Small furniture and metal shops need an even coat of paint, without a painter standing in solvent mist. A builder of paint booths wants to offer them a six-axis spray painting robot arm from its catalogue, about 300 a year. It carries a spray gun and must reach into cabinets and paint the backs of flanges.

The arm hangs on two horizontal rails of the booth, which leaves the floor free. The rails lie 425 mm apart between centres. Each has four holes for M16 screws, 124 mm apart.

The booth's air is explosive while painting, so motors and electrics must be protected by pressurization to IEC 60079-2. The controller and the air unit stand outside the booth. They supply three-phase 220 V motor power, 24 V for brakes, and clean air at 1.5 bar through a 6 mm hose.

Four 6 mm hoses, two of them spare for a later colour changer, two 4 mm hoses and an earth wire go to the gun. They must not wind round the arm as the tool turns. Gears must be regreased with the arm on its rails.

| Target | Limit |
|---|---|
| Reach, main swivel axis to tool face | 2 m |
| Payload, centre of mass 100 mm ahead of the tool face and 100 mm off its axis | 15 kg |
| Tool face | ISO 9409-1-63-4-M6 |
| Tool direction, away from the forearm's line | at least 100° |
| Turn of the tool about its own axis | at least 300° each way |
| Speed, main axes / wrist axes, each alone | at least 100 / 300°/s |
| Return to a taught point, from the same side | ±0.5 mm |
| Last 200 mm of forearm before the wrist | at most 200 mm across |
| Depth behind the rails | at most 400 mm |
| Mass with mounting parts | at most 450 kg |
| Motor rooms | IP65; five air changes before start, then at least 50 Pa |
| Cost to build, without controller | €18,000 |

# The design

**What 15 kg asks of each axis**

The payload weighs 147 N. With the arm stretched out, its centre lies up to 1.20 m from the elbow axis J3 and 2.08 m from the shoulder axis J2. That makes 177 N m at J3 and 306 N m at J2, before the arm's own weight. J1 is vertical, so its torque goes into acceleration.

In the wrist, the centre can lie 279 mm from J4, 209 mm from J5 and 100 mm from J6. The payload therefore asks for 41, 31 and 15 N m.

**Sharing out two metres**

J2 stands 100 mm ahead of J1. The lower arm is 880 mm long and the forearm 950 mm. The wrist adds 124 mm when straight, so the tool face reaches 2,054 mm.

A linear axis would also give reach, but its long guide would have to be sealed against paint. Rotary joints need only round seals.

**A wrist that lets the hoses through**

An ordinary wrist with hoses outside loses first. At an 80 mm radius, a 300° turn winds up 419 mm of hose. The hoses must run through the wrist's middle.

Three hollow axes in a row, each oblique to the next, allow this. With 45° between them the tool could turn only 90° away from the forearm; 60° gives 120°. The way is 25 mm clear, and the six hoses fill 138 of its 491 mm², or 28%. At each bend a liner flares into a ball, so that the hoses can cut the corner.

**Keeping motors out of the forearm's end**

Each wrist motor with its gearhead weighs 2.8 kg. Three of them 0.7 m further forward would add 58 N m at J3, and the forearm would need pressurizing. They sit in the elbow instead, on a 12.7 mm aluminium wall that closes the pressurized room.

Nested tubes along the whole forearm would leave the hoses no way in from the side. Three separate shafts therefore pass a side window, then drive three short nested tubes behind the wrist. The forearm narrows to 156 mm at its front.

**Torque and speed, axis by axis**

| Axis | Motor × ratio | Rated after losses and gear limits | Speed |
|---|---|---|---|
| J1 | 9.55 N m × 134.5 | 1,000 N m | 131°/s |
| J2 | 14.3 N m × 142.5 | 1,470 N m | 112°/s |
| J3 | 4.8 N m × 119 | 450 N m | 196°/s |
| J4 | 1.27 N m × 60 | 60 N m | 392°/s |
| J5 | 1.27 N m × 60 | 58 N m | 392°/s |
| J6 | 1.27 N m × 45 | 30 N m | 540°/s |

The payload leaves 273 N m at J3 and 1,164 N m at J2. The links beyond J2 are estimated at 105 kg, which takes most of J2's share. Its peak of 3,675 N m serves acceleration.

J1 and J2 use the same hollow cycloidal reducer, whose own bearings carry the joint. J3 has a frameless motor on a hollow shaft, inside the 140 mm neck between the two arms. A framed servo beside the joint would need another gear stage and a wider elbow. J5 and J6 turn in crossed-roller bearings.

**Iron behind, aluminium ahead**

Pedestal and turret are ductile iron castings. They are stiff and cheap, and their weight doesn't load J2. The castings beyond are A356 aluminium, since each kilogram at the elbow costs J2 8.6 N m and iron is about 2.6 times as heavy.

The lower arm is a closed box about 69 mm deep with 7 mm walls. Two 96 mm hand holes under its cover give access to the cable clamps.

Four M20 bolts hold the pedestal to a 25.4 mm steel plate. J2's peak torque over the 204 mm between bolt rows puts 9 kN on each upper bolt. Robot and payload, 400 kg, would add 10 kN even if centred 1 m from the plate, and J1's peak torque adds 5 kN over the 308 mm between bolt columns. That makes 24 kN, against a proof load of 203 kN for an M20 of class 10.9.

**What 300 a year allows**

The €18,000 aim rules out die-casting tools, which 300 sets a year could hardly repay. Sand castings need only patterns and cores. They ask for 1.5° of draft and 3 mm of stock on machined faces. Flat covers are laser-cut.

The same aim leads to one reducer type for J1 and J2, and one 400 W servo for all three wrist axes. Gears are hobbed or milled from 16MnCr5 and case-hardened. The elbow motor's shaft and the wrist's nested tubes are turned, and their seats ground.

**Air, cables and paint lines**

Purge air enters at the elbow, flows back through the hollow joints and leaves through a box behind the plate. Sixty l/min for 5 minutes is 300 l, against 45 l of rooms. A flow switch proves the purge, and a pressure switch guards the rooms afterwards.

The harness follows the axes of J1, J2 and J3. At J1 and J2 it lies in a loose coil, 1,200 and 1,480 mm long between clamps. Under J3's cap the cables lie loose, and each twists by itself.

Paint hoses run outside in a conduit as far as the elbow. They enter the forearm near the wrist and are gripped again at the gun holder.

**Stops that are meant to bend**

J1 to J3 end on 25 mm steel pins with polyurethane pads, 1.5° beyond their ranges. A pin bends at about 25 kN and is replaced after a crash, which spares the castings.

**Building and servicing it**

Pedestal, plate and turret come first, then the shoulder disc and lower arm. The J3 drive is built on the bench, and so is the whole wrist, where its gears are set.

When the wrist slides into the forearm, its pinions enter the shafts' splines one after the other, because the splines are 32, 27 and 22 mm long. The harness goes in once the gun is on, before the covers are closed, and the paint hoses come last. Every gear room except the three bought gearheads has a port that takes a grease nipple with the arm on its rails.

**Check against the brief**

- Reach: met, 2,054 mm.
- Payload: missed as yet, in the lower arm's strength. The rated torques exceed the payload's static torques, but the links' weight comes on top. J2 can hold their 105 kg only if their centre of mass, with the arm stretched out, lies within 1.13 m of it; that and the forearm's moment at J3 have to be worked out. At J1's peak torque, the stress at the frame of the lower arm's elbow cap is estimated at 59 MPa, against a fatigue strength of about 60. This is the weakest spot, and a break there would drop the forearm. The frame must become thicker, until a fatigue calculation shows the margin usual for such castings. How thick, and on which side, has to be worked out, as the harness passes close under it; each added kilogram costs J2 about 8.6 N m.
- Tool face: met. Screws, dowel, recess and the 80 mm rim follow ISO 9409-1-63-4-M6; on a rim of 75 mm, a tool that is centred there wouldn't fit. The heads of M4 screws in J6's bearing wouldn't pass the 80 mm, so eight M3 screws on an 86.4 mm circle hold it, and clear the rim by 0.45 mm. The payload's 23 N m at that bearing put about 150 N on the hardest-pulled screw, against a proof load of 4.9 kN.
- Tool direction: met, 120°.
- Tool turn: the gearing gives 360° each way. Hose life is to be tested, since the turns of three wrist axes add up over 1,240 mm of hose.
- Speed: J3 to J6 met: 100°/s asks for 1,980 rpm at J3, and 300°/s for up to 3,000 rpm in the wrist, where those motors still give full torque. Their higher speeds in the table are to be tested. J1 and J2 are to be tested: 100°/s already asks for about 2,240 and 2,370 rpm, and their motors give full torque only up to 2,000. What they still give above that must first be taken from their torque curves and set against the load. When J4 and J5 turn the same way, their speeds add at J5's motor, so both can't run flat out together.
- Return to a point: to be tested. Gear and spline play, without that inside the gearheads, is about 8, 10 and 16 arc minutes at J4, J5 and J6. At J5 that is 0.5 mm on a 159 mm lever when the load reverses.
- Forearm's end: met, about 180 mm over the hoses and 190 mm from corner to corner.
- Rails: met, with eight M16 threads in the wall plate, 124 mm apart in two rows 425 mm apart.
- Depth behind the rails: met, 342 mm over the relief valve and about 385 mm over the switches' cables.
- Mass: met by estimate, 385 kg.
- Protection: designed for IP65, 6.7 air changes and 1,000 Pa, with the switch at 80 Pa. All to be tested. Conformity to IEC 60079-2 isn't shown yet: the encoders' lithium cell stays live without purge air, so its circuit needs a protection of its own, such as intrinsic safety, before the robot can be certified. The forearm beyond the motor wall is open and holds no electrics.
- Greasing: missed at the three bought gearheads, which have no port; every other gear room has one. They must be ordered with a nipple, and how a grease gun reaches it in the elbow, with the arm on its rails, has to be worked out.
- Hoses: met, they run through the wrist. The two spare hoses end in closed couplings beside the gun holder, about 175 mm ahead of the tool face and 75 mm short of the nozzle. In a loop that reaches 390 mm they would hang about 140 mm beyond the nozzle, across its jet and near wet paint.
- Cost: not costed; the parts list must be priced against the €18,000 before release. Sand castings, shared reducers and shared servos serve it.

The model that follows still lacks the thicker frame at the elbow cap, the gearheads' grease nipples and a proven protection for the lithium cell's circuit, and all three hold up its release.

design.py (build123d, millimetres) builds the pieces and their assembly, and ends with product, the parts list, where each made piece names the folder of its shop programs. Its other words: bodies: what moves as one, the first standing still; joins: how the copies of a body hold; joints: a tree, each at 0 in the pose drawn; loops: pins that close a linkage; couples: gears, screws, belts and cables; order: each copy with the way it comes from, and how far; show: about six seconds of the product at work; stands: false if it is held, hung or bolted down; mounted: what a wall, door or bench holds; yearly: how many are made in a year; spec: the ratings, loads, sizes and flows of such a product; drives: what moves each axis; tools: tool points with their payload; harnesses: wires and cables with their ends, holds and runs, cut to length. Part 1 of 5:

FILE: design.py
"""Six-axis spray painting robot: 2 m reach, 15 kg, pressurized, hollow oblique wrist, hung on a wall plate."""
import math
from bisect import bisect
from contextlib import contextmanager
from functools import cache
from itertools import accumulate
from typing import NamedTuple

from build123d import *


class Turned(NamedTuple):
    """A turned piece along z: where it starts, and its steps (diameter, up to z) outside and inside."""
    start: float
    outside: list
    inside: list = ()


class Bearing(NamedTuple):
    """Catalogue sizes; the rings meet at the diameter `split`, and the inner one stands `proud` of the outer on one side."""
    name: str
    bore: float
    outside: float
    width: float
    split: float
    grams: float
    proud: float = 0

    @property
    def seat(self):
        """The bore that grips the outer ring."""
        return self.outside - SNUG


class Motor(NamedTuple):
    """A servo: square flange, pilot, bolt circle, screw, flange thickness, shaft (d, length, key), lengths of stator, brake and encoder."""
    side: float
    pilot: float
    bolts: float
    screw: int
    flange: float
    shaft: tuple
    lengths: tuple


class Holes(NamedTuple):
    """Like holes in a face that looks out of the metal. seat: a counterbore that rises so far from the face, for the head or its washer."""
    face: Plane
    at: list
    d: float
    depth: float
    kind: str = "drill"
    through: bool = True
    size: int = 0
    seat: float = 0
    sunk: bool = False
    pitch: float = 0
    washer: bool = False

    @property
    def places(self):
        return [self.face.location * Pos(*p) for p in self.at]

    @property
    def seat_d(self):
        return (WASHERS[self.size][1] if self.washer else HEAD[self.size]) + 1

    @property
    def core(self):
        return round(self.d - {"drill": 0, "tap": self.pitch, "ream": 0.2 if self.d <= 13 else 0.5}[self.kind] + 1e-6, 1)

    @property
    def drill_depth(self):
        return self.depth + {"drill": 0, "ream": 1, "tap": 1.5 * self.pitch + 0.2}[self.kind]


class Seat(NamedTuple):
    """A machined round recess whose floor lies on the face; `cored` is the diameter that is free before, `mouth` the height of its lead-in."""
    face: Plane
    d: float
    height: float
    cored: float = 0
    mouth: float = 0

    @property
    def lead_in(self):
        return 2 * LEAD_IN if self.mouth > 8 else LEAD_IN


class Land(NamedTuple):
    """A milled face inside an outline: a rim of that width, or all of it."""
    face: Plane
    shape: list
    width: float = 0
    height: float = 4


class Keyseat(NamedTuple):
    """A keyseat in a shaft of diameter d, for a key (width, height, length), centred at z, at an angle from +x."""
    d: float
    z: float
    key: tuple
    depth: float
    angle: float = 0


class Cover(NamedTuple):
    """A screwed cover on its gasket; a cast hood also has the outline, height and edge radius of its top."""
    face: Plane
    rim: list
    count: int
    size: int
    thick: float
    sunk: bool = False
    top: list = ()
    high: float = 0
    edge: float = 0


class MainDrive(NamedTuple):
    """frame: on the reducer's output face, z toward the motor; motor: the same, on the motor's axis."""
    frame: Location
    motor: Location
    gear: int
    pinion: int
    servo: Motor


# ---------------------------------------------------------------- sizes
# An outline is a list of circles (x, y, r), anticlockwise, joined by their tangents; r < 0 is a hollow blend.
# A bolt circle is (count, diameter, first angle).

SOLE = 95  # underside of the pedestal, above the wall plate's lower edge
SHOULDER_Y, SHOULDER_Z = -100, SOLE + 600
ARM_LENGTH, FOREARM_LENGTH = 880, 950
WRIST_ANGLE, WRIST_OFFSET, FLANGE_FACE = 60, 80, 84
ARM_LEAN, FOREARM_DIP, WRIST_ROLL = 41, 22, -10
RANGES = {"J1": (-170, 170), "J2": (-87, 170), "J3": (-125, 70), "J4": (-360, 360), "J5": (-360, 360), "J6": (-360, 360)}

# Shop practice
STOCK, DRAFT, LEAD_IN = 3, 1.5, 0.5
PLAY, SNUG, SHRUNK = 0.04, 0.01, 0.07  # on a shaft's diameter: sliding fit, bearing seat, ground shrink fit
MILLED = 0.12  # added to the play in a seat that is too large for the boring head
GASKET, GASKET_SHUT = 1.5, 1.25  # free and squeezed
PLATE, SHEET, HOOD_FLANGE, HOOD_WALL, RIM = 6.35, 3.04, 9, 5, 17
PITCH = {3: 0.5, 4: 0.7, 5: 0.8, 6: 1, 8: 1.25, 10: 1.5, 12: 1.75, 16: 2, 20: 2.5}
CLEARANCE = {3: 3.4, 4: 4.5, 5: 5.5, 6: 6.6, 8: 9, 10: 11, 12: 13.5, 20: 22}
HEAD = {3: 5.5, 4: 7, 5: 8.5, 6: 10, 8: 13, 10: 16, 12: 18, 20: 34}  # M20: its washer
HEX_KEY, HEX_HEAD = {3: 2.5, 4: 3, 5: 4, 6: 5, 8: 6, 10: 8, 12: 10}, {6: (10, 4), 8: (13, 5.3), 20: (30, 12.5)}
WASHERS, LOCK_WASHER = {8: (8.4, 16, 1.6), 12: (13, 24, 2.5), 20: (21, HEAD[20], 3)}, (6.4, 11, 1.4)

# Hard stops of J1 to J3: a padded pin, which bends at about 25 kN and is renewed after a crash, meets its stop so many degrees beyond the range
STOP_D, STOP_SOCKET, STOP_FREE, STOP_PAD_D, STOP_PAD_LENGTH, OVERRUN = 25, 36, 55, 41, 26, 1.5
STOP_R = {"J1": 226, "J2": 172, "J3": 115}
MASTER_D = 8  # a gauge pin of this size enters both links of J1, J2 or J3 at the axis's zero

# Wall plate and purge box
WALL_Y, WALL_T, WALL_HALF, WALL_HIGH = 330, 25.4, 226, 515
BOX_SIDE, BOX_CORNER, BOX_DEEP, BOX_Z, BOX_T, BOX_FRAME_T = 300, 32, 200, 256, 1.9, 6.35

# Pedestal
CHEEK_IN, CHEEK_OUT, CHEEK_WEB, CHEEK_RIM = 118, 182, 14, 13
CHEEK = [(-120, SOLE + 10, 10), (323, SOLE + 10, 10), (323, 404, 10), (30, 254, 160)]
CHEEK_POCKET = [(-103, SOLE + 27, 14), (194, SOLE + 27, 14), (194, 386, 14), (*CHEEK[3][:2], CHEEK[3][2] - CHEEK_RIM)]
CHEEK_EYE = (-28, 201, 54)
CHEEK_WINDOW = (37, 218, 205, 394, 14)
WINDOW_PLATE, WINDOW_SCREWS = (23, 203, 219, 291, 5), [(30, 210), (121, 210), (212, 210), (30, 284), (212, 284)]  # closes the near window under the sockets
LEDGE_SCREWS = [(y, SOLE + 10.5) for y in (-82, -26, 30)]
BOLT_POCKETS, BOLT_POCKET_X = [(222, 298, 299, 440, 12), (222, 114, 299, 240, 12)], 130
DRUM_R, BELLY, DECK, IRON_WALL = 176, 286, 405, 10
WALL_FLANGE_T, WALL_BOLTS = 28, [(x, z) for x in (-154, 154) for z in (158, 362)]
ENTRY_X, ENTRY = 152, (44, 290, 198, 388, 22)
BELLY_COVER = [(0, 0, 106), (82, 276, 24), (-82, 276, 24)]
STOP_FIN = [(36, 448, 13), (46, 416, 60)]  # fin and plinth on the deck: half length, top, half width
COIL_FENCE = (-120, 124, -24, 134, 4.5)  # a rib inside, which keeps J1's coil from the board's wires
J1_MASTER = (-136, 95)  # on the crest of the far cheek

# Turret
TURRET_HALF, TURRET_WALL, TURRET_DISC_R, TURRET_DRUM_R, TURRET_TOP = 100, 7, 150, 152, 845
TURRET = [(-172, 544, 22), (165, 514, 22), (208, 556, 22), (208, 810, 22), (-50, 772, 60), (-92, 686, 116)]
TURRET_COVER = [(-92, 680, 102), (62, 624, 46), (62, 774, 46), (-50, 774, 46)]
TURRET_COVER_TOP, TURRET_COVER_HIGH = [(-48, 706, 62), (58, 672, 28), (58, 772, 28), (-32, 772, 28)], 94
TURRET_LID = (-87, 53, 87, 227, 26)
STOP_LUG, STOP_LUG_HALF = (-258, 472, -130, 526, 8), 52
LUG_BLEND, LUG_BLEND_R = (-198, 480, -100, 516, 3), 100  # webs sweep the lug's sides into the foot
LUG_PLATE, LUG_SCREWS = (-252, 478, -208, 520, 5), [(-230, 488), (-230, 510)]
TURRET_EAR, TURRET_EAR_X = (-306, 608, -215, 644, 10), 8
MASTER_EAR, J2_MASTER_ANGLE, J2_STOP_X = (484, 504), 6, 122
DRUM_BOSS, DRUM_PAD, BOSS_RISE = (20, 20), (-12, -28, 12, 28, 6), 6  # on the drum's front: a round boss (x, r), and the pad round J2's grease inlet

# Lower arm: x along it, y to its front, z out from the robot's middle plane
RING_R, RING_Z, ARM_FLANGE_T = 195, 199, 18
ARM_IN, ARM_PARTING, ARM_OUT, ARM_LAND, ALU_WALL = 262, 282, 332, 335, 7
ARM = [(0, 0, 142), (300, -703, -600), (775, -186, -100), (ARM_LENGTH, 0, 101), (775, 186, -100), (300, 703, -600)]
HUB_R, HUB_PILOT = 166, 290
ARM_COVER = [(338, 0, 80), (690, 0, 68)]
HAND_HOLES, HAND_HOLE_BEAD = [(372, 0, 48), (675, 0, 48)], 18  # under the cover the beam is a closed box, but for these
CAP_R, CAP_HIGH = 97, 26
ARM_BOSSES, ARM_PLUGS = [(x, side * y) for x, y in ((266, 66), (784, 58)) for side in (-1, 1)], [(150, 0), (126, 88)]  # spare threads for hose holders, closed by screws
HUB_BOSS = (HUB_R + 3, 240, 100)  # one more on the hub's rim: radius, height, angle

# Elbow housing and forearm: z along the forearm from J3, y up
ELBOW_FAR, ELBOW_NEAR, ELBOW_HALF, ELBOW_CORNER, ELBOW_PARTING = -96, 60, 108, 35, -18
ELBOW_BACK, ELBOW_FRONT, ELBOW_BOSS, MOTOR_WALL_T = -150, 120, 64, 12.7
ELBOW_LID, ELBOW_LID_RISE = [(0, 0, 78), (-62, 0, 78)], 9  # its frame stands outside the wall, clear of J4's drive
REAR_COVER_TOP, REAR_COVER_HIGH = (-70, -72, 38, 72, 19), 104
FOREARM_ROOT, FOREARM_FLANGE_T, NOSE_R = ELBOW_FRONT + MOTOR_WALL_T, 18, 78
# along, half height, far side, near side, fullness
FOREARM = [(140, 91, -90, 56, 4.5), (170, 91, -88, 62, 4.5), (215, 90.5, -86, 66, 4.5), (550, 84, -80, 74, 4), (680, 81, -79, 77, 3.6), (754, 77, -76.8, 76.8, 2.05),
           (760, 77, -76.8, 76.8, 2.05)]
CHANNEL, CHANNEL_X = (190, -46, 730, 46, 22), 48
HOSE_WINDOW = (670, -30, 724, 38, 14)
HOSE_CLAMP = (648, 11)
FOREARM_BOSSES = [(585, 57, 73), (690, -56, 73), (450, -10, CHANNEL_X + 4)]  # spare threads beside and in the channel, closed by screws: along, up, out

# Wrist: from the crossing of J4 and J5, and from that of J5 and J6
WRIST_R, WRIST_SKIRT, WRIST_SEAM = 68, -107, 58
KNUCKLE_R, KNUCKLE_BARREL_R, KNUCKLE_FACE = 46, 50, 55
TOOL_FLANGE_D, TOOL_BOLTS, TOOL_PILOT = 80, (4, 63, 45), 40  # ISO 9409-1-63-4-M6

# Gun, holder and conduit brackets
HOLDER_PLATE, HOLDER_TUBE_D, HOLDER_TUBE, HOLDER_STEM_D, HOLDER_END = 10, 44, 115, 28, 178
GUN_ANGLE, GUN_D, GUN_BACK, GUN_BODY, GUN_BARREL_D, GUN_FRONT, GUN_FLAT = 50, 38, -52, 24, 27, 76, 15
BRACKET_HOLES, BRACKET_HALF, BRACKET_EYE_X, BRACKET_EYE_Z, BRACKET_EYE_R, BRACKET_BORE = [(0, -96), (0, -126)], 14, 22, 42, 27, 44
BRACKET_T, BRACKET_BEND = 4.76, 7
PAINT_HOSE, PILOT_HOSE = 6, 4
CONDUIT_D, GRIPPING = 31, ("turret", "arm top", "elbow")  # in the fourth bracket the conduit glides

# J1 and J2 drives: z from the reducer's output face toward the motor
J1_FACE, J2_FACE, J2_MOTOR_ANGLE = 420, 185, 15
OUTPUT_D, OUTPUT_PILOT, OUTPUT_BOLTS, OUTPUT_DOWEL = 220, 5, (12, 150, 15), (96, 0)
CASE_D, CASE_FLANGE_D, CASE_HEADS, CASE_SEAT, CASE_END, CASE_BOLTS = 250, 293, 30, 55, 85, (16, 272, 11.25)
INPUT_D, INPUT_BORE, INPUT_END, INPUT_BOLTS, CYCLOID_RATIO = 104, 72, 86, (6, 88, 0), 33.62
MAIN_MODULE, MAIN_FACE, J1_TEETH, J2_TEETH, GEAR_ROOM, MOTOR_SEAT = 2, 18, (112, 28), (89, 21), 110, 124
CRANK_WAYS, GREASE_WAY, J1_DRAIN_Z, J2_DRAIN_Z = (3, 194, 30), 8.5, -32, -6  # grease crosses the cycloid stage along its three cranks
SLEEVE_D, SLEEVE_BOLTS, SLEEVE_SEAL = 60, (4, 76, 45), (60, 75, 8)
MAIN_MOTOR = Motor(130, 110, 145, 8, 12, (22, 38, 6), (120, 45, 42))
MOTOR_PAD = [(x, y, 12) for x, y in ((-56, -56), (56, -56), (56, 56), (-56, 56))]
BACKLASH = {2: 0.1, 1.5: 0.015, 0.6: 0.01}  # off each tooth, by module; the wrist's gears are honed after hardening

# J3 drive: z out from the robot's middle plane
J3_WALL, J3_FACE, J3_CASE_END, J3_CASE_D, J3_OUTPUT_D, J3_RATIO = 43, 60, 124, 176, 130, 119
J3_OUTPUT_BOLTS, J3_CASE_BOLTS, J3_DOWEL, BARREL_FLANGE = (12, 104, 15), (12, 158, 0), (36, 0), J3_CASE_END + 12
NECK_D, NECK_JOINT, NECK_PILOT, NECK_WALL, NECK_BOLTS = 140, 222, 106, 14, (12, 125, 15)
J3_STOP_ANGLE, J3_MASTER, J3_GREASE_R, J3_GREASE_ANGLES = -30, (100, -75), 50, {"inlet": 15, "outlet": 225}
STATOR_D, STATOR, MAGNETS = 110, (142, 208), (150, 200)
BRAKE_D, BRAKE, BRAKE_BOLTS, ENCODER_END, ENCODER_BOLTS, LEAD_HOLE = 82, (232, 258), (3, 73, 0), 270, (3, 62, 60), (-45.5, 0)
SPRING_ROOM = 1.3
J3_TUBE_FLANGE, J3_TUBE_PILOT, J3_TUBE_TRACK, J3_TUBE_BOLTS, J3_HUB = 48, 32, 31.75, (4, 41, 45), J3_FACE + 20

# Wrist drives: z from the crossing of J4 and J5
WRIST_MODULE, TUBE_TEETH, PINION_TEETH, GEAR_FACE = 1.5, 54, 18, 12
SHAFT_ANGLES = {"J4": 180, "J5": 80, "J6": -80}
GEAR_BACKS = {"J4": -130, "J5": -143, "J6": -160.5}
SPLINE_MODULE, TUBE_SPLINES, PINION_SPLINE, RUN_OUT = 0.6, {"J5": 72, "J6": 56}, 22, 7  # involute splines that centre on their flanks
SPLINE_PLAY = 0.02  # on each gap of a hub that slides on its spline; the two are lapped together after hardening and welding
TAIL_SPLINES = {"J4": 32, "J5": 27, "J6": 22}  # lengths: the three pinions enter their drive shafts one after the other
GEARHEAD_RATIOS = {"J4": 20, "J5": 20, "J6": 15}
WRIST_MOTOR = Motor(60, 50, 70, 5, 7, (14, 30, 5), (78, 32, 26))
GEARHEAD_LENGTH, GEARHEAD_PILOT, GEARHEAD_BOLTS, GEARHEAD_COLLAR = 75, 40, (4, 52, 45), 15
STUB_D, STUB, SHAFT_D, SHAFT_WALL, SHAFT_FLOAT = 14, 25, 25.4, 1.6, 0.5
BLOCK_D, BLOCK_BACK, BLOCK_FRONT, PINION_TAIL = 144, -210, -162, -211
TUBE_FLANGE, TUBE_FLANGE_D, TUBE_BOLTS, J4_GEAR_BOLTS, J4_BEARINGS = -72, 118, (10, 109, 0), (6, 66, 0), (-116, -94)
TUBE_DOWEL = (1, 108, 18)
WRIST_BORE, WRIST_BORE_END, KNUCKLE_BORE, HOSE_BORE, J5_SEAT = 98, 20, 59, 28, 38
BEVEL_MODULE, LARGE_BEVEL, SMALL_BEVEL = 2.5, (37, 8, 35), (21, 6.5, 28)  # teeth, face width, back face from the apex
BEVEL_ADDENDUM, BEVEL_DEDENDUM = 0.8, 1.15  # stub teeth, in modules
BEVEL_BACKLASH = 0.015  # off each tooth: the bevels are lapped in pairs, and each back face is ground to its pair's mounting distance
BEVEL_BOLT_R, BEVEL_BOLT_ANGLES, BEVEL_DOWELS, J4_GEAR_DOWELS = 33.5, (45, 90, 135, 225, 270, 315), (2, 69, 67.5), (2, J4_GEAR_BOLTS[1], 90)
J5_BOLT_R, J5_BOLT_ANGLES, J6_BOLTS, FLANGE_BOLTS = 54.5, (24, 156, 186, 216, 246, 294, 324, 354), (8, 86.4, 22.5), (6, 47, 0)
J5_COVER_ANGLES = (57, 90, 123)  # where the knuckle overhangs, short screws hold the seal's cover to the bearing
MOTOR_WAY = [(-38, -37, 50), (35, -79, 8), (35, 79, 8), (-38, 37, 50)]  # cored walls keep 3.5 or more from the wrist's drives
B6807 = Bearing("ball bearing 6807-2RS, 35x47x7", 35, 47, 7, 41, 30)
B6809 = Bearing("ball bearing 6809-2RS, 45x58x7", 45, 58, 7, 51.5, 40)
B71815 = Bearing("thin-section angular-contact bearing 71815, 75x95x10", 75, 95, 10, 85, 150)
# At peak torque the overhung wrist pinions load their bearings with 10 and 7 kN, half of their static ratings; the idler loads its two with 12 kN
IDLER_CUP = Bearing("drawn-cup needle bearing HK 3512, 35x42x12", 35, 42, 11.8, 38.5, 27)  # its width is 12 less up to 0.3
NEEDLE_CUP = Bearing("drawn-cup needle bearing HK 2016, 20x26x16", 20, 26, 16, 23, 19)
NEEDLE_BALL = Bearing("needle and ball bearing NKIB 5902, 15x28x20", 15, 28, 18, 21, 52, proud=2)
J5_RING = Bearing("sealed crossed-roller bearing 55x120x15, with mounting holes and a ground seal track to order", 55, 120, 15, 80, 1100, proud=7)
J6_RING = Bearing("sealed crossed-roller bearing 35x95x15 with mounting holes to order", 35, 95, 15, 57, 620)
J3_SEAL, J3_BORE_SEAL, J4_SEAL, PINION_SEAL = (45, 58, 7), (J3_TUBE_TRACK, 38.1, 3.18), (105, 120, 7), (15, 28, 7)
J5_SEAL, J6_SEAL = (J5_RING.split, 90, 5), (TOOL_FLANGE_D, 90, 5)
ROTOR_KEY, STUB_KEY = (6, 4, 18), (5, 5, 20)
CIRCLIPS = {15: (14.3, 1, 19), 35: (33, 1.5, 40), 45: (42.5, 1.75, 51)}  # DIN 471: groove, thickness, outside
PINION_CLIP_LUG = 3.6  # of DIN 471 for a shaft of 15
BORE_CIRCLIP = (28.7, 1.2, 25.2)  # snap ring SB 28 for needle bearings, which has no lugs: groove, thickness, inside

# Board, purge parts and cable clamps
BOARD, BOARD_AT, BOARD_EDGE = (130, 64, 1.6), (-52, 208, 385), 5
CELL_AT, CELL_HOLES = (9, 0), [(2.75, 6), (49.23, -6)]  # AA holder Keystone 2460, from its plus pin
ENCODER_HEADERS, CONTROLLER_HEADER = {axis: (-51 + 22 * (k % 3), 10 - 20 * (k // 3)) for k, axis in enumerate(RANGES)}, (36, 20)
PURGE_PORT, MANIFOLD, MANIFOLD_AT = (72, 345), (64, 36, 30), (72, 230)
OUTLET_THREAD, OUTLET_PITCH, OUTLET_STUD, OUTLET_HOSE, OUTLET_BORE, OUTLET_NIPPLE, OUTLET_WAY = 16, 1.5, 9, 12, 9, 7.5, 32
BOX_BOLTS, BOX_GLANDS = [(x, z) for x in (116, 192) for z in (204, 308)], [(150, 180), (180, 150)]
CLAMP_SCREW, CLAMP_RISE, CLAMP_BORES = (24, 0), 15, {"large": 21, "small": 16}
# Cable entry
SOCKETS, AIR_PORTS = {"power": (94, 329), "signal": (148, 329)}, [(73 + 24 * k, 362) for k in range(5)]

# ---------------------------------------------------------------- drawing tools


def polar(r, degrees):
    return r * math.cos(math.radians(degrees)), r * math.sin(math.radians(degrees))


def ring(count, diameter, first=0):
    """The points of a bolt circle."""
    return [polar(diameter / 2, first + 360 * k / count) for k in range(count)]


def oblong(x0, y0, x1, y1, r):
    """The outline of a rectangle with round corners."""
    return [(x0 + r, y0 + r, r), (x1 - r, y0 + r, r), (x1 - r, y1 - r, r), (x0 + r, y1 - r, r)]


def grown(circles, by):
    return [(x, y, r + by) for x, y, r in circles]


def normals(circles):
    """For each circle of an outline, the angles at which the outline comes to it and leaves it."""
    leaving = [math.degrees(math.atan2(y1 - y0, x1 - x0) - math.acos((r0 - r1) / math.hypot(x1 - x0, y1 - y0)))
               for (x0, y0, r0), (x1, y1, r1) in zip(circles, circles[1:] + circles[:1])]
    return list(zip(leaving[-1:] + leaving, leaving))


def outline(circles):
    """The face inside an outline."""
    if len(circles) == 1:
        x, y, r = circles[0]
        return Face(Wire.make_circle(r, Plane((x, y, 0))))
    arcs = []
    for (x, y, r), (come, go) in zip(circles, normals(circles)):
        turn = (go - come) % 360 if r > 0 else -((come - go) % 360)
        arcs.append([Vector(x, y) + Vector(polar(r, come + turn * t)) for t in (0, 0.5, 1)])
    edges = [(Edge.make_three_point_arc(*a), Edge.make_line(a[2], b[0])) for a, b in zip(arcs, arcs[1:] + arcs[:1])]
    return Face(Wire([edge for pair in edges for edge in pair]))


def spaced(circles, inset, count):
    """Points at even steps round an outline, from the middle of its first arc, or of a rectangle's first side."""
    rim = outline(grown(circles, -inset)).outer_wire()
    arc, *rest = rim.edges()
    first = (arc.length + rest[0].length / 2 if len(circles) == 4 else arc.length / 2) / rim.length
    points = [rim.position_at((first + k / count) % 1) for k in range(count)]
    return [(round(p.X, 1), round(p.Y, 1)) for p in points]


def slab(circles, plane, height, edge=0, draft=DRAFT):
    """An outline raised from a plane with draft, its top edge rounded."""
    with BuildPart() as part:
        extrude(outline(circles), height, taper=draft)
        if edge:
            fillet(part.faces().sort_by(Axis.Z)[-1].edges(), edge)
    return plane * part.part


def prism(circles, plane, height, edge=0):
    return slab(circles, plane, height, edge, draft=0)


def hollow(circles, plane, height, edge):
    """A cored room: a prism with both ends rounded."""
    with BuildPart() as part:
        extrude(outline(circles), height)
        fillet(part.edges().filter_by(Plane.XY), edge)
    return plane * part.part


def recess(circles, floor, height, edge=0):
    """A cast pocket: the outline lies on its floor, and it opens with draft."""
    return slab(grown(circles, height * math.tan(math.radians(2))), Plane.XY, height, edge, 2).mirror(Plane.XY.offset(height / 2)).moved(floor.location)


def revolved(points, place=Plane.XY):
    """A body of revolution about z through corners (r, z), or (r, z, fillet)."""
    with BuildPart() as part:
        with BuildSketch(Plane.XZ) as section:
            Polygon(*[p[:2] for p in points], align=None)
            for r, z, radius in (p for p in points if len(p) == 3):
                fillet(section.vertices().sort_by_distance((r, z, 0))[0], radius)
        revolve(axis=Axis.Z)
    return place * part.part


def rod(d, z0, z1, place=Plane.XY):
    return place * Solid.make_cylinder(d / 2, z1 - z0, Plane.XY.offset(z0))


def up(z, frame=Location()):
    """The face at height z of a frame that looks along its axis."""
    return Plane(frame * Pos(0, 0, z))


def down(z, frame=Location()):
    """The face that looks the other way; its y is the frame's -y."""
    return Plane(frame * Pos(0, 0, z) * Rot(180, 0, 0))


def radial(r, z, angle, frame=Location()):
    """The face that looks away from a frame's axis, at a radius, height and angle."""
    return up(r, frame * Pos(0, 0, z) * Rot(0, 0, angle) * Rot(0, 90, 0))


def flipped(points):
    """Points or an outline, as a face that looks down sees them."""
    return [(p[0], -p[1], *p[2:]) for p in points[:1] + points[:0:-1]]


def section(z, half, far, near, fullness):
    """A section of the forearm: two superelliptic halves that lean in from the parting at x = 0."""
    edges = []
    for side in (near, far):
        lean = math.tan(math.radians(DRAFT)) * abs(side)
        turns = [k * math.pi / 400 for k in range(401)]
        rise = [math.sin(t) ** (2 / fullness) if 0 < k < 400 else 0 for k, t in enumerate(turns)]
        fine = [Vector(side * r, (half - lean * r) * math.copysign(abs(math.cos(t)) ** (2 / fullness), math.cos(t)), z) for t, r in zip(turns, rise)]
        run = [0, *accumulate((b - a).length for a, b in zip(fine, fine[1:]))]
        spots = [(bisect(run, s := run[-1] * k / 12) - 1, s) for k in range(1, 12)]
        points = [fine[0], *(fine[i] + (fine[i + 1] - fine[i]) * ((s - run[i]) / (run[i + 1] - run[i])) for i, s in spots), fine[-1]]
        ways = [Vector(way * side, -lean, 0).normalized() * (run[-1] / 12) for way in (1, -1)]
        edges.append(Edge.make_spline(points, ways, parameters=list(range(13)), scale=False))
    return Wire(edges)


def lofted(rows, count=27):
    """A smooth body through rows, taken at even steps on curves that never overshoot them."""
    rates = [[(v - u) / (b[0] - a[0]) for u, v in zip(a, b)] for a, b in zip(rows, rows[1:])]
    slopes = [rates[0], *([2 * p * q / (p + q) if p * q > 0 else 0 for p, q in zip(a, b)] for a, b in zip(rates, rates[1:])), rates[-1]]
    sections = []
    for i in range(count):
        z = rows[0][0] + (rows[-1][0] - rows[0][0]) * i / (count - 1)
        k = min(bisect([row[0] for row in rows], z), len(rows) - 1) - 1
        h = rows[k + 1][0] - rows[k][0]
        t = (z - rows[k][0]) / h
        weights = (1 + 2 * t) * (1 - t) ** 2, t * t * (3 - 2 * t), t * (1 - t) ** 2 * h, t * t * (t - 1) * h
        sections.append(section(*(sum(w * v for w, v in zip(weights, values)) for values in zip(rows[k], rows[k + 1], slopes[k], slopes[k + 1]))))
    return Solid.make_loft(sections)


def tapped(face, at, size, depth, through=False, pitch=0):
    return Holes(face, at, size, depth, "tap", through, size, pitch=pitch or PITCH[size])


def clear(face, at, size, depth, seat=0, sunk=False, washer=False):
    return Holes(face, at, CLEARANCE[size], depth, size=size, seat=seat, sunk=sunk, washer=washer)


def reamed(face, at, d, depth, through=False):
    return Holes(face, at, d, depth, "ream", through)


def grease_port(face, depth):
    """Takes a nipple for greasing, and a plug in between"""
    return tapped(face, [(0, 0)], 10, depth, True, 1)


def zero_mark(face):
    """A drilled dot: those on the two sides of a wrist seam stand in line at the axis's zero"""
    return Holes(face, [(0, 0)], 2, 1, through=False)


def cutters(feature):
    """The solids that a machined feature takes away."""
    if isinstance(feature, Land):
        return [prism(grown(feature.shape, 1.5), feature.face, feature.height)]
    if isinstance(feature, Seat):
        r, c = feature.d / 2, feature.lead_in
        wall = [(r, feature.mouth - c), (r + c, feature.mouth), (r + c, feature.height)] if feature.mouth else [(r, feature.height)]
        return [revolved(list(dict.fromkeys([(0, 0), (r, 0), *wall, (0, feature.height)])), feature.face)]
    if isinstance(feature, Keyseat):
        return [key_place(feature) * make_key(feature.key)]
    h, r = feature, feature.d / 2
    mouth = [(0, h.seat), (h.seat_d / 2, h.seat), (h.seat_d / 2, 0), (r, 0)] if h.seat else [(0, 0), (r, 0)]
    if h.sunk:
        mouth = [(0, 0), (1.12 * h.size + 0.05, 0), (r, r - 1.12 * h.size - 0.05)]
    core = h.core / 2
    point = [] if h.through else [(core, -h.depth), (core, -h.drill_depth)]
    tip = -h.depth if h.through else -h.drill_depth - 0.6 * core
    hole = revolved(list(dict.fromkeys([*mouth, (r, -h.depth), *point, (0, tip)])))
    return [place * hole for place in h.places]


def machine(features):
    """Cuts lands, seats, holes and keyseats from the part that is being built, in their order."""
    for feature in features.values():
        add(cutters(feature), mode=Mode.SUBTRACT, clean=False)


def contour(start, steps, side):
    """The corners (r, z) along the outside (side 1) or inside (-1) of a turned piece, with a lead-in on each edge that isn't a groove's."""
    ends, points = [start, *(z for _, z in steps)], []
    drops = lambda k, n: side * (steps[k][0] - steps[n][0]) / 2 if 0 <= n < len(steps) else 9
    groove = lambda k: 0 < k < len(steps) - 1 and drops(k, k - 1) < 0 and drops(k, k + 1) < 0
    for k, (d, _) in enumerate(steps):
        for n, z, way in ((k - 1, ends[k], 1), (k + 1, ends[k + 1], -1)):
            c = 0 if groove(n) else LEAD_IN if drops(k, n) > LEAD_IN + 0.2 else drops(k, n)
            points += [(d / 2 - side * c, z), (d / 2, z + way * c)][::way] if c > 0 else [(d / 2, z)]
    return list(dict.fromkeys((round(r, 4), round(z, 4)) for r, z in points))


def turn(piece):
    """Revolves a turned piece's section into the part that is being built."""
    inside = contour(piece.start, piece.inside, -1) if piece.inside else [(0, piece.start), (0, piece.outside[-1][1])]
    add(revolved(contour(piece.start, piece.outside, 1) + inside[::-1]))


def flank(teeth, module, radius, backlash):
    """Half the angle, in degrees, that an involute tooth of 20 degrees fills at a radius."""
    pressure, pitch = math.radians(20), teeth * module / 2
    there = math.acos(min(1, pitch * math.cos(pressure) / radius))
    return math.degrees((math.pi * module - backlash) / 4 / pitch + math.tan(pressure) - pressure - math.tan(there) + there)


def cut_teeth(teeth, module, z0, z1):
    """Cuts spur teeth into the part that is being built, with a tooth on +x."""
    pitch, edges = teeth * module / 2, []
    root, tip = pitch - 1.25 * module, pitch + module + 0.05
    foot = max(root + 0.3 * module, pitch * math.cos(math.radians(20)))
    for side in (1, -1):
        points = [polar(r, 180 / teeth + side * (180 / teeth - flank(teeth, module, max(r, foot), 2 * BACKLASH[module])))
                  for r in (root, foot, (foot + tip) / 2, tip)]
        edges += [Edge.make_line(*points[:2]), Edge.make_three_point_arc(*points[1:])]
    edges += [Edge.make_line(edges[0] @ 0, edges[2] @ 0), Edge.make_three_point_arc(edges[1] @ 1, polar(tip, 180 / teeth), edges[3] @ 1)]
    gap = Solid.extrude(up(z0) * Face(Wire(edges)), (0, 0, z1 - z0))
    add([gap.rotate(Axis.Z, 360 * k / teeth) for k in range(teeth)], mode=Mode.SUBTRACT, clean=False)


def cut_keyway(keyway, piece, count=1):
    """Cuts keyways (width, reach from the axis) through a turned hub, the first on its +x side."""
    with BuildSketch(up(piece.start)) as slot:
        with PolarLocations(0, count):
            Rectangle(keyway[1], keyway[0], align=(Align.MIN, Align.CENTER))
    extrude(slot.sketch, piece.outside[-1][1] - piece.start, mode=Mode.SUBTRACT)


def spline_sizes(teeth):
    """The diameters of a spline: the shaft's tips, the neck into which the hob runs out, and the hub's bore."""
    return tuple(round(SPLINE_MODULE * (teeth + modules) + gap, 1) for modules, gap in ((2, 0), (-2.5, -0.2), (-2, 0.2)))


def spline_hole(teeth):
    """The corners of a hub's broached spline, with a gap on +x. The tube gears sit tight; the drive shafts slide on the pinions."""
    tip, _, bore = spline_sizes(teeth)
    radii, play = [bore / 2 - 0.1, teeth * SPLINE_MODULE / 2, tip / 2 + 0.15], 0
    if teeth == PINION_SPLINE:
        radii, play = [radii[0] + (radii[-1] - radii[0]) * k / 7 for k in range(8)], SPLINE_PLAY
    return [polar(r, 360 * k / teeth - side * flank(teeth, SPLINE_MODULE, r, -2 * play)) for k in range(teeth) for side in (1, -1) for r in radii[::side]]


def cut_spline_hole(teeth, z0, z1):
    with BuildSketch(up(z0)) as hole:
        Polygon(*spline_hole(teeth), align=None)
    extrude(hole.sketch, z1 - z0, mode=Mode.SUBTRACT, clean=False)


def key_place(seat):
    return Rot(0, 0, seat.angle) * Pos(seat.d / 2 - seat.depth, 0, seat.z) * Rot(0, 90, 0)


def cone_point(distance, above):
    """(r, z) at a cone distance from a bevel gear's apex, and a height above its pitch cone."""
    (along_z, along_r), (out_r, out_z) = polar(distance, WRIST_ANGLE), polar(above, -WRIST_ANGLE)
    return along_r + out_r, along_z + out_z


def cone_distance(gear):
    return gear[0] * BEVEL_MODULE / 2 / math.sin(math.radians(WRIST_ANGLE))


def bevel_flank(gear, above):
    """The point on the +y flank of the gap on +x, at the heel, a height above the pitch cone (Tredgold's back cone)."""
    teeth = gear[0] / math.cos(math.radians(WRIST_ANGLE))
    half = (180 / teeth - flank(teeth, BEVEL_MODULE, teeth * BEVEL_MODULE / 2 + above, BEVEL_BACKLASH * 2)) * teeth / gear[0]
    r, z = cone_point(cone_distance(gear), above)
    return Vector(*polar(r, half), z)


def bevel_rim(gear):
    """The corners (r, z) of a bevel blank's toothed rim: under the toe, toe tip, heel tip, under the heel."""
    heel = cone_distance(gear)
    toe = 1 - gear[1] / heel
    tip, under = BEVEL_ADDENDUM * BEVEL_MODULE, -BEVEL_DEDENDUM * BEVEL_MODULE - 0.8
    return [tuple(round(v * f, 2) for v in cone_point(heel, h)) for f, h in ((toe, under), (toe, tip), (1, tip), (1, under))]


def bevel_gap(gear):
    """Points of a gap's flank from root to tip, at the heel."""
    root, tip = -BEVEL_DEDENDUM * BEVEL_MODULE, BEVEL_ADDENDUM * BEVEL_MODULE + 0.1
    return [bevel_flank(gear, root + (tip - root) * k / 5) for k in range(6)]


def cut_bevel_teeth(gear):
    """Cuts straight bevel teeth toward the apex at the origin, with a gap on +x."""
    left = bevel_gap(gear)
    right = [Vector(p.X, -p.Y, p.Z) for p in left]
    ends = []
    for f in (0.99 - gear[1] / cone_distance(gear), 1.01):
        a, b = [p * f for p in left], [p * f for p in right]
        ends.append(Wire([Edge.make_spline(a), Edge.make_line(a[-1], b[-1]), Edge.make_spline(b[::-1]), Edge.make_line(b[0], a[0])]))
    gap = Solid.make_loft(ends, ruled=True)
    add([gap.rotate(Axis.Z, 360 * k / gear[0]) for k in range(gear[0])], mode=Mode.SUBTRACT, clean=False)


def meshing(angle, gear, pinion):
    """How far a pinion that stands at an angle round its gear is turned, so that their teeth interlock."""
    return angle + 180 + (180 + angle * gear) / pinion


# ---------------------------------------------------------------- frames of the links
HERE, OVER = Location(), Rot(180, 0, 0)
SIDE = Plane.YZ.location  # x is the robot's y, y its z, z its x
REAR = Plane.XZ.location  # x is the robot's x, y its z, z its -y
ARM_FRAME = SIDE * Pos(SHOULDER_Y, SHOULDER_Z) * Rot(0, 0, 90 - ARM_LEAN)
ELBOW_POINT = (ARM_FRAME * Pos(ARM_LENGTH, 0)).position
FOREARM_FRAME = Pos(ELBOW_POINT) * Rot(90 + FOREARM_DIP, 0, 0)
FLANK = Rot(0, -90, 0)  # in the forearm: x along it, y up, z to its far side
NOSE_FRAME = FOREARM_FRAME * Pos(0, 0, FOREARM_LENGTH)
J4_FRAME = NOSE_FRAME * Rot(0, 0, WRIST_ROLL)
BEND = Rot(WRIST_ANGLE, 0, 0)
BEND_BACK = Pos(0, 0, WRIST_OFFSET) * Rot(-WRIST_ANGLE, 0, 0)
J5_FRAME = J4_FRAME * BEND
J6_FRAME = J5_FRAME * BEND_BACK
TOOL_FRAME = J6_FRAME * Pos(0, 0, FLANGE_FACE)
GUN_SEAT = Pos(0, 0, HOLDER_END) * Rot(GUN_ANGLE, 0, 0)  # on the holder: z along the gun, y off the slanted face
BOX_FRAME = SIDE * Pos(WALL_Y + WALL_T + BOX_SIDE / 2, BOX_Z, WALL_HALF - BOX_DEEP)

NECK_FRAME = ARM_FRAME * Pos(ARM_LENGTH, 0)
PLATE_FRAME = REAR * Pos(0, 0, -WALL_Y - WALL_T)
BOX_BACK = REAR * Pos(0, 0, BOX_T - WALL_Y - WALL_T - BOX_SIDE)  # inside of the box's rear wall
MOTOR_WALL_FRAME = FOREARM_FRAME * Pos(0, 0, ELBOW_FRONT)
SHAFTS = {axis: polar(WRIST_MODULE * (TUBE_TEETH + PINION_TEETH) / 2, angle) for axis, angle in SHAFT_ANGLES.items()}


def main_drive(frame, teeth, turned_by, servo):
    return MainDrive(frame, frame * Pos(MAIN_MODULE * sum(teeth) / 2, 0) * Rot(0, 0, turned_by), *teeth, servo)


J1 = main_drive(Pos(0, 0, J1_FACE) * Rot(0, 0, 90), J1_TEETH, 90, MAIN_MOTOR)
J2 = main_drive(SIDE * Pos(SHOULDER_Y, SHOULDER_Z, J2_FACE) * Rot(180, 0, -J2_MOTOR_ANGLE), J2_TEETH, 180 + J2_MOTOR_ANGLE,
                MAIN_MOTOR._replace(lengths=(145, 45, 42)))

# Grease enters a main reducer at its motor end: J1's by a boss on the turret's foot, J2's by the pad on the drum
GREASE_FACES = {"J1 grease inlet": radial(TURRET_DISC_R + BOSS_RISE, 92, 225, J1.frame), "J2 grease inlet": radial(TURRET_DISC_R + BOSS_RISE, 96, 195, J2.frame)}
# It leaves at the output face, under a crank: J1's drains through the pedestal, J2's through the shoulder disc. These frames have x toward that crank
J1_DRAIN, J2_DRAIN = J1.frame * Rot(0, 0, CRANK_WAYS[2] + 120), OVER * Rot(0, 0, CRANK_WAYS[2])

# Where the stop pins stand: under the turret's lug, behind its drum, and in the bracket on the motor barrel
SHOULDER_FRAME = SIDE * Pos(SHOULDER_Y, SHOULDER_Z)
RING_SCREW_R = RING_R - 12
J2_STOP_BOSS = [(*polar(STOP_R["J2"], J2_MOTOR_ANGLE), 26), (*polar(RING_SCREW_R, J2_MASTER_ANGLE), 12)]
STOP_FACES = {"J1": down(J1_FACE + CASE_SEAT, Pos(0, -STOP_R["J1"])), "J2": up(J2_STOP_X, SHOULDER_FRAME * Pos(*J2_STOP_BOSS[0][:2])),
              "J3": down(BARREL_FLANGE, Pos(*polar(STOP_R["J3"], J3_STOP_ANGLE)))}
# J3's pin meets two lugs on the elbow's near side
ELBOW_LUG, ELBOW_LUG_TOP = (95, -20, 124, 20, 5), 100
ELBOW_LUGS = [FLANK * Rot(0, 0, 90 - J3_STOP_ANGLE + limit + way * (OVERRUN + math.degrees(math.asin(STOP_PAD_D / 2 / STOP_R["J3"])))) * Pos(0, way * (ELBOW_LUG[3] - 1))
              for limit, way in zip(RANGES["J3"], (-1, 1))]
ELBOW_MASTER = polar(J3_MASTER[0], 90 - J3_MASTER[1])

# Where the harness is clamped, each in its casting's frame: the bundle runs along y
CLAMP_FACES = {
    "base": down(350, Pos(0, 116)),
    "turret": Plane((-14, -88, 612), x_dir=(0, 0, 1), z_dir=(-1, 0, 0)),
    "arm foot": up(ARM_PARTING, Pos(372, 0) * Rot(0, 0, -90)),
    "arm top": up(ARM_PARTING, Pos(650, 0) * Rot(0, 0, -90)),
    "elbow": Plane((31, 0, -100), x_dir=(0, -1, 0), z_dir=(-1, 0, 0)),
}
# Earth screws: in the pedestal, on the wall plate for the booth's bonding strap, in the lower arm for J3's stator, and on the gun holder
EARTH_FACES = {"base": down(370, Pos(56, 150)), "plate": up(WALL_T, Pos(-141, 45)), "J3": up(ARM_PARTING, Pos(700, 22)),
               "gun": up(HOLDER_PLATE, Pos(*ring(*TOOL_BOLTS)[0]))}
# Bonded tie mounts, each in its casting's frame: the wires run along y
TIE_MOUNTS = {"turret": down(sum(TURRET[3][1:]) - TURRET_WALL - 2, Pos(0, 30)).location, "arm top": Pos(768, 22, ARM_IN + NECK_WALL + STOCK) * Rot(0, 0, -90)}
BOARD_FACE = down(BOARD_AT[2], Pos(*BOARD_AT[:2]) * Rot(0, 0, -90))
BOARD_SCREWS = [(a * (BOARD[0] / 2 - BOARD_EDGE), b * (BOARD[1] / 2 - BOARD_EDGE)) for a in (-1, 0, 1) for b in (-1, 1)]

# Where the conduit brackets lie, each in its casting's frame
BRACKETS = {
    "turret": Plane((TURRET_EAR_X, -392, 626), x_dir=(0, 0, 1), z_dir=(1, 0, 0)).location,
    "arm foot": Pos(338, 146, ARM_IN) * Rot(0, 180, 0),
    "arm top": Pos(768, 146, ARM_IN) * Rot(0, 180, 0),
    "elbow": FLANK * Pos(103, 184, -ELBOW_BOSS - BRACKET_T),
}
ARM_PADS = [[(ARM_LENGTH, 0, NECK_D / 2 + 4)], *(oblong(at.X - 16, 8, at.X + 16, 66, 8) for at in (BRACKETS[name].position for name in ("arm foot", "arm top")))]
ELBOW_PADS = [[(0, 0, J3_CASE_D / 2 + 2)], oblong(86, 44, 118, 98, 8)]
HOSE_PAD = oblong(HOSE_CLAMP[0] - 17, HOSE_CLAMP[1] - 28, HOSE_CLAMP[0] + 17, HOSE_CLAMP[1] + 28, 5)
FOREARM_BOSS_FACES = [down(-out, FLANK * Pos(*at)) for *at, out in FOREARM_BOSSES]
ELBOW_SECTION = [(x, side * (ELBOW_HALF - ELBOW_CORNER + crown), ELBOW_CORNER) for side in (-1, 1)
                 for x, crown in [(ELBOW_FAR + ELBOW_CORNER, 0), (ELBOW_PARTING, 1.2), (ELBOW_NEAR - ELBOW_CORNER, 0)][::-side]]
ELBOW_END = oblong(ELBOW_FAR, -ELBOW_HALF, ELBOW_NEAR, ELBOW_HALF, ELBOW_CORNER)
BOX_OUTLINE = oblong(-BOX_SIDE / 2, -BOX_SIDE / 2, BOX_SIDE / 2, BOX_SIDE / 2, BOX_CORNER)

# The two spare hoses end beside the gun holder, behind the nozzle, each closed by a coupling: points in the tool's frame
SPARE_HOSES = {name: [(side * 4, 36, 70), (side * 19, 73, 141)] for name, side in (("flush", -1), ("return", 1))}

# Covers, each in the frame of the piece that it closes
COVERS = {
    "belly": Cover(down(BELLY - 2), flipped(BELLY_COVER), 12, 6, PLATE),
    "entry": Cover(up(ENTRY_X, SIDE), oblong(*ENTRY), 6, 6, PLATE),
    "box": Cover(down(0), grown(BOX_OUTLINE, -BOX_T / 2), 8, 5, SHEET),
    "turret": Cover(down(-TURRET_HALF - 2, SIDE), flipped(TURRET_COVER), 10, 6, PLATE, False, flipped(TURRET_COVER_TOP), TURRET_COVER_HIGH, 18),
    "motor": Cover(up(TURRET_TOP), oblong(*TURRET_LID), 8, 6, PLATE),
    "arm": Cover(up(ARM_LAND), ARM_COVER, 14, 5, PLATE, True),
    "cap": Cover(up(ARM_LAND, Pos(ARM_LENGTH, 0)), [(0, 0, CAP_R)], 8, 5, 4, False, [(0, 0, CAP_R - 34)], CAP_HIGH, 30),
    "elbow": Cover(up(ELBOW_LID_RISE - ELBOW_FAR, FLANK), ELBOW_LID, 8, 6, PLATE),
    "rear": Cover(down(ELBOW_BACK), ELBOW_END, 10, 6, PLATE, False, oblong(*REAR_COVER_TOP), REAR_COVER_HIGH, 16),
}


# ---------------------------------------------------------------- outer bodies of the castings, with machining stock


def cheek_pocket():
    return slab(CHEEK_POCKET, up(CHEEK_IN, SIDE), CHEEK_OUT - CHEEK_IN - CHEEK_WEB, 6)


@cache
def pedestal_body():
    """A drum and a box between two ribbed cheeks, on a wall flange."""
    with BuildPart() as cheek:
        add(slab(CHEEK, up(CHEEK_IN, SIDE), CHEEK_OUT - CHEEK_IN, 6))
        add(cheek_pocket(), mode=Mode.SUBTRACT)
        add(slab(oblong(-96, SOLE + 2, 326, SOLE + 19, 6), up(CHEEK_OUT - 10, SIDE), 22, 4))  # sole ledge
        loft([up(x, SIDE) * outline(oblong(300 + inset, SOLE + 3 + inset, 331 - inset, top, 8))
              for x, inset, top in ((CHEEK_OUT - 8, 0, 262), (212, 1, 150))])  # flared foot of the flange
        add([recess(oblong(*p), up(BOLT_POCKET_X, SIDE), 90, 5) for p in BOLT_POCKETS], mode=Mode.SUBTRACT)
        add([recess(shape, up(CHEEK_OUT - 24, SIDE), 30) for shape in ([CHEEK_EYE], oblong(*CHEEK_WINDOW))], mode=Mode.SUBTRACT)
    with BuildPart() as part:
        add(revolved([(0, BELLY), (DRUM_R, BELLY, 5), (DRUM_R, DECK, 12), (CHEEK_IN - 6, J1_FACE), (0, J1_FACE)]))
        Box(2 * CHEEK_IN + 4, 2 * DRUM_R + 2, 2 * WALL_HIGH, mode=Mode.INTERSECT)
        add(prism(oblong(-CHEEK_IN - 2, 0, CHEEK_IN + 2, WALL_Y - 5, 1), up(BELLY), DECK - BELLY))
        with BuildSketch(up(-WALL_Y - STOCK, REAR)):  # wall flange, arched between the cheeks
            with Locations((0, SOLE + 2)):
                Rectangle(2 * CHEEK_IN + 4, DECK + 6 - SOLE, align=(Align.CENTER, Align.MIN))
                RectangleRounded(2 * CHEEK_IN - 12, 2 * (BELLY - SOLE - 6), 40, mode=Mode.SUBTRACT)
        extrude(amount=WALL_FLANGE_T + STOCK)
        with BuildPart() as haunch:  # the drum's front sweeps down into the cheeks
            add(revolved([(DRUM_R - 14, BELLY - 50), (DRUM_R - 1, BELLY - 50), (DRUM_R - 1, BELLY + 6), (DRUM_R - 14, BELLY + 6)]))
            add(prism(oblong(-CHEEK_IN - 2, -DRUM_R, CHEEK_IN + 2, 0, 1), up(SOLE), DECK), mode=Mode.INTERSECT)
            add(prism(oblong(2 - CHEEK_IN, SOLE, CHEEK_IN - 2, BELLY - 1, 56), up(0, REAR), DRUM_R), mode=Mode.SUBTRACT)
        add([cheek.part, cheek.part.mirror(Plane.YZ)])
        add(rod(2 * CHEEK_IN - 2, DECK - 1, J1_FACE + OUTPUT_PILOT + STOCK))
        for half, top, width in STOP_FIN:
            side = slab(oblong(STOP_R["J1"] - half, DECK - 9, STOP_R["J1"] + half, top, 7), Plane.YZ, width, 3)
            add([side, side.mirror(Plane.YZ)])
        add(prism(BELLY_COVER, up(BELLY - 2 - STOCK), 6))
        add(prism(oblong(*ENTRY), up(CHEEK_IN, SIDE), ENTRY_X + STOCK - CHEEK_IN))
    return part.part


@cache
def turret_body():
    """The shoulder drum and the motor house behind it, on a round foot."""
    foot, drum_end = J1_FACE + CASE_SEAT - STOCK, J2_FACE - CASE_SEAT + STOCK
    with BuildPart() as half:
        add(slab(TURRET, Plane.YZ, TURRET_HALF, 12))
        add(slab(oblong(*STOP_LUG), Plane.YZ, STOP_LUG_HALF, 5))
        add(slab(oblong(*TURRET_EAR), Plane.YZ, TURRET_EAR_X + STOCK))
        with BuildPart():
            add(slab(oblong(*LUG_BLEND), Plane.YZ, TURRET_HALF - 10))
            add(rod(2 * LUG_BLEND_R, foot, SHOULDER_Z, Pos(STOP_LUG_HALF - 1 + LUG_BLEND_R, LUG_BLEND[0])), mode=Mode.SUBTRACT)
    with BuildPart() as part:
        add([half.part, half.part.mirror(Plane.YZ)])
        add(revolved([(0, foot), (TURRET_DISC_R, foot), (TURRET_DISC_R, 526, 10), (105, 548), (0, 550)]))
        add(revolved([(0, -94), (100, -94), (TURRET_DRUM_R, -24, 70), (TURRET_DRUM_R - 3, drum_end), (0, drum_end)], SHOULDER_FRAME))
        add(slab(J2_STOP_BOSS, up(TURRET_HALF - 6, SHOULDER_FRAME), J2_STOP_X + STOCK - TURRET_HALF + 6, 2))
        add(slab(flipped(oblong(J1_MASTER[1] - 14, MASTER_EAR[0], J1_MASTER[1] + 14, MASTER_EAR[1], 5)), down(54 - TURRET_DISC_R, SIDE), 52, 3))
        add(slab([(0, 0, DRUM_BOSS[1])], radial(TURRET_DRUM_R - BOSS_RISE, DRUM_BOSS[0], 184, SHOULDER_FRAME), 2 * BOSS_RISE, 3))
        add(slab(oblong(*DRUM_PAD), GREASE_FACES["J2 grease inlet"].offset(-2 * BOSS_RISE), 2 * BOSS_RISE, 2))
        add(revolved([(0, -2 * BOSS_RISE), (14, -2 * BOSS_RISE), (12, 0, 2), (0, 0)], GREASE_FACES["J1 grease inlet"]))
        add(slab(flipped(TURRET_COVER), down(4 - TURRET_HALF, SIDE), 6 + STOCK))
        add(prism(oblong(*TURRET_LID), up(TURRET_TOP - 30), 30 + STOCK))
    return part.part

@cache
def arm_body():
    """A flat beam that swells into a hub, with a flange round the hub and a gusset under the beam."""
    flange = RING_Z + ARM_FLANGE_T
    with BuildPart() as part:
        add(slab(ARM, up(ARM_PARTING), ARM_OUT - ARM_PARTING, 12))
        add(slab(ARM, down(ARM_PARTING), ARM_PARTING - ARM_IN - 1, 16))
        add(revolved([(0, RING_Z - STOCK), (RING_R, RING_Z - STOCK), (RING_R, flange, 3), (HUB_R, flange, 5), (HUB_R - 4, 250, 40), (134, 312), (0, 312)]))
        loft([up(z) * outline([(60, 0, root), (tip, 0, r)]) for z, root, tip, r in ((flange - 4, 98, 165, 90), (240, 104, 205, 93), (ARM_IN + 8, 108, 228, 95))])
        add(slab(ARM_COVER, up(ARM_OUT - 4), ARM_LAND + STOCK - ARM_OUT + 4))
        add(recess(grown(ARM_COVER, -RIM), up(ARM_OUT), ARM_LAND + 2 * STOCK - ARM_OUT), mode=Mode.SUBTRACT)
        add(slab([(ARM_LENGTH, 0, CAP_R + 1)], up(ARM_OUT - 14), ARM_LAND + STOCK - ARM_OUT + 14))
        add([slab(flipped(pad), down(ARM_IN + 4), 4 + STOCK) for pad in ARM_PADS])
        add([slab([(*at, 11)], up(ARM_OUT - 4), ARM_LAND - ARM_OUT + 4, 1) for at in ARM_BOSSES])
        add(slab([(0, 0, 10)], radial(*HUB_BOSS).offset(-10), 10, 2))
    return part.part


@cache
def elbow_body():
    with BuildPart() as part:
        add(prism(ELBOW_SECTION, up(ELBOW_BACK - STOCK), ELBOW_FRONT - ELBOW_BACK + 2 * STOCK))
        add([slab(flipped(pad), down(-30, FLANK), ELBOW_BOSS + STOCK - 30) for pad in ELBOW_PADS])
        add(slab(ELBOW_LID, up(-ELBOW_FAR - 3, FLANK), 3 + ELBOW_LID_RISE + STOCK))
        add([slab(oblong(*ELBOW_LUG), down(ALU_WALL - ELBOW_NEAR, lug), ELBOW_LUG_TOP - ELBOW_NEAR + ALU_WALL, 2) for lug in ELBOW_LUGS])
    return part.part


@cache
def forearm_body():
    """A tapering box that ends round, with a channel for the hoses in its near side."""
    with BuildPart() as part:
        add(lofted(FOREARM))
        add(rod(2 * NOSE_R, FOREARM[-1][0], FOREARM_LENGTH + BLOCK_FRONT + STOCK))
        add(prism(ELBOW_END, up(FOREARM_ROOT - STOCK), FOREARM_FLANGE_T + STOCK + 2, 4))
        add(recess(flipped(oblong(*CHANNEL)), down(-CHANNEL_X, FLANK), 40, 8), mode=Mode.SUBTRACT)
        add(slab(flipped(HOSE_PAD), down(1 - CHANNEL_X, FLANK), 2 + STOCK))
        add([slab([(0, 0, 8.5)], face.offset(-12), 12, 1.5) for face in FOREARM_BOSS_FACES])
    return part.part


@cache
def wrist_body():
    with BuildPart() as part:
        add(revolved([(0, WRIST_SKIRT - STOCK), (WRIST_R, WRIST_SKIRT - STOCK), (WRIST_R, WRIST_R, WRIST_R - 2), (0, WRIST_R)]))
        add(rod(2 * WRIST_R - 2, 4, WRIST_SEAM + STOCK, BEND))
        split(bisect_by=down(WRIST_SEAM + STOCK, BEND))
    return part.part


@cache
def knuckle_body():
    """The second wrist housing: a dome under the seam, and the barrel of J6."""
    face = KNUCKLE_FACE + 2 + STOCK
    with BuildPart() as part:
        add(revolved([(0, WRIST_SEAM - STOCK), (KNUCKLE_R, WRIST_SEAM - STOCK), (KNUCKLE_R - 5, WRIST_OFFSET + 42, 40), (0, WRIST_OFFSET + 43)]))
        add(revolved([(0, 14), (36, 14), (38, 28, 8), (KNUCKLE_BARREL_R, 47, 4), (KNUCKLE_BARREL_R, face), (0, face)], BEND_BACK))
    return part.part


def dome(foot, top, z0, z1, edge):
    with BuildPart() as part:
        loft([up(z0) * outline(foot), up(z1) * outline(top)], ruled=True)
        fillet(part.faces().sort_by(Axis.Z)[-1].edges(), edge)
    return part.part


def hood_body(hood):
    """A cast cover: a flange on z = 0, and a rounded hood inside its screws."""
    with BuildPart() as part:
        add(slab(hood.rim, up(-STOCK), STOCK + HOOD_FLANGE, 2))
        add(dome(grown(hood.rim, 2 - RIM), hood.top, HOOD_FLANGE - 1, hood.high, hood.edge))
    return part.part


# ---------------------------------------------------------------- cored rooms of the castings


def boss(at, face, length, r=10):
    """A round boss whose top, with stock, is a face."""
    return prism([(*at, r)], face.offset(-length), length + STOCK)


def hood_room(hood):
    return dome(grown(hood.rim, 2 - RIM - HOOD_WALL), grown(hood.top, -HOOD_WALL), -STOCK - 1, hood.high - HOOD_WALL, hood.edge - HOOD_WALL)


@cache
def pedestal_room():
    inside = CHEEK_IN + 2 - IRON_WALL
    with BuildPart() as part:
        back = WALL_Y - WALL_FLANGE_T - 21
        plan = [(0, -20, DRUM_R - IRON_WALL - 20), (inside - 20, -110, 20), (inside - 20, back, 20), (20 - inside, back, 20), (20 - inside, -110, 20)]
        add(hollow(plan, up(BELLY + IRON_WALL), DECK - BELLY - 2 * IRON_WALL, 6))
        add(prism(grown(BELLY_COVER, 1), up(BELLY), 16.5), mode=Mode.SUBTRACT)  # a frame that keeps the cover's threads blind
        add(prism(grown(BELLY_COVER, -RIM), up(BELLY - 12), 30))
        add(rod(96, DECK - 20, J1_FACE + 16))
        add(prism(grown(oblong(*ENTRY), -RIM), up(inside - 8, SIDE), ENTRY_X - inside + 16))
        add(hollow([(CRANK_WAYS[1] / 2, 0, 12), (DRUM_R, 0, 12)], up(J1_DRAIN_Z - 12, J1_DRAIN), 40, 8), mode=Mode.SUBTRACT)  # a rib for J1's drain
        add(hollow(oblong(*COIL_FENCE), up(BELLY + 4), DECK - BELLY, 4), mode=Mode.SUBTRACT)
        add([boss(at, BOARD_FACE, 16, 6) for at in BOARD_SCREWS], mode=Mode.SUBTRACT)
        add([boss(CLAMP_SCREW, CLAMP_FACES["base"], 50), boss((0, 0), EARTH_FACES["base"], 30)], mode=Mode.SUBTRACT)
    return part.part


@cache
def turret_room():
    inside = TURRET_HALF - TURRET_WALL - 1
    with BuildPart() as part:
        add(hollow(grown(TURRET, -TURRET_WALL - 2), up(-inside, SIDE), 2 * inside, 6))
        add(revolved([(0, -80), (101, -80), (TURRET_DRUM_R - 8, -22, 62), (TURRET_DRUM_R - 10, 70), (0, 70)], SHOULDER_FRAME))
        add(prism(grown(TURRET_COVER, 6), up(-TURRET_HALF, SIDE), 16), mode=Mode.SUBTRACT)  # a frame that takes the cover's screws
        add(prism(grown(TURRET_COVER, -RIM), up(-TURRET_HALF - 12, SIDE), 34))
        add(prism(grown(oblong(*TURRET_LID), -RIM), up(TURRET_TOP - 36), 48))
        for drive in (J1, J2):
            add(revolved([(0, CASE_SEAT), (144, CASE_SEAT), (144, CASE_END + 12), (128, MOTOR_SEAT - 1), (0, MOTOR_SEAT - 1)], drive.frame), mode=Mode.SUBTRACT)
            add(prism(MOTOR_PAD, up(CASE_END, drive.motor), MOTOR_SEAT + STOCK - CASE_END), mode=Mode.SUBTRACT)
        add(prism(MOTOR_PAD, up(CASE_END - IRON_WALL, J1.motor), IRON_WALL + 1), mode=Mode.SUBTRACT)  # the floor that keeps J1's grease from the motor room
        add(prism(J2_STOP_BOSS, up(J2_STOP_X - STOP_SOCKET - 16, SHOULDER_FRAME), 30), mode=Mode.SUBTRACT)
        for drive in (J1, J2):
            bore = CASE_D / 2 - STOCK
            add(revolved([(0, 45), (bore, 45), (bore, CASE_END), (bore - 3, GEAR_ROOM - STOCK, 3), (33, GEAR_ROOM - STOCK), (33, MOTOR_SEAT + 8),
                          (0, MOTOR_SEAT + 8)], drive.frame))
            add(rod(MAIN_MODULE * drive.pinion + 16, CASE_END, GEAR_ROOM, drive.motor))
            add(rod(MAIN_MOTOR.pilot - 2 * STOCK, GEAR_ROOM - 8, MOTOR_SEAT + 8, drive.motor))
        post = CLAMP_FACES["turret"]
        add([prism(oblong(-82, -12, 36, 12, 9), post.offset(-22), 20), boss(CLAMP_SCREW, post, 4)], mode=Mode.SUBTRACT)
    return part.part
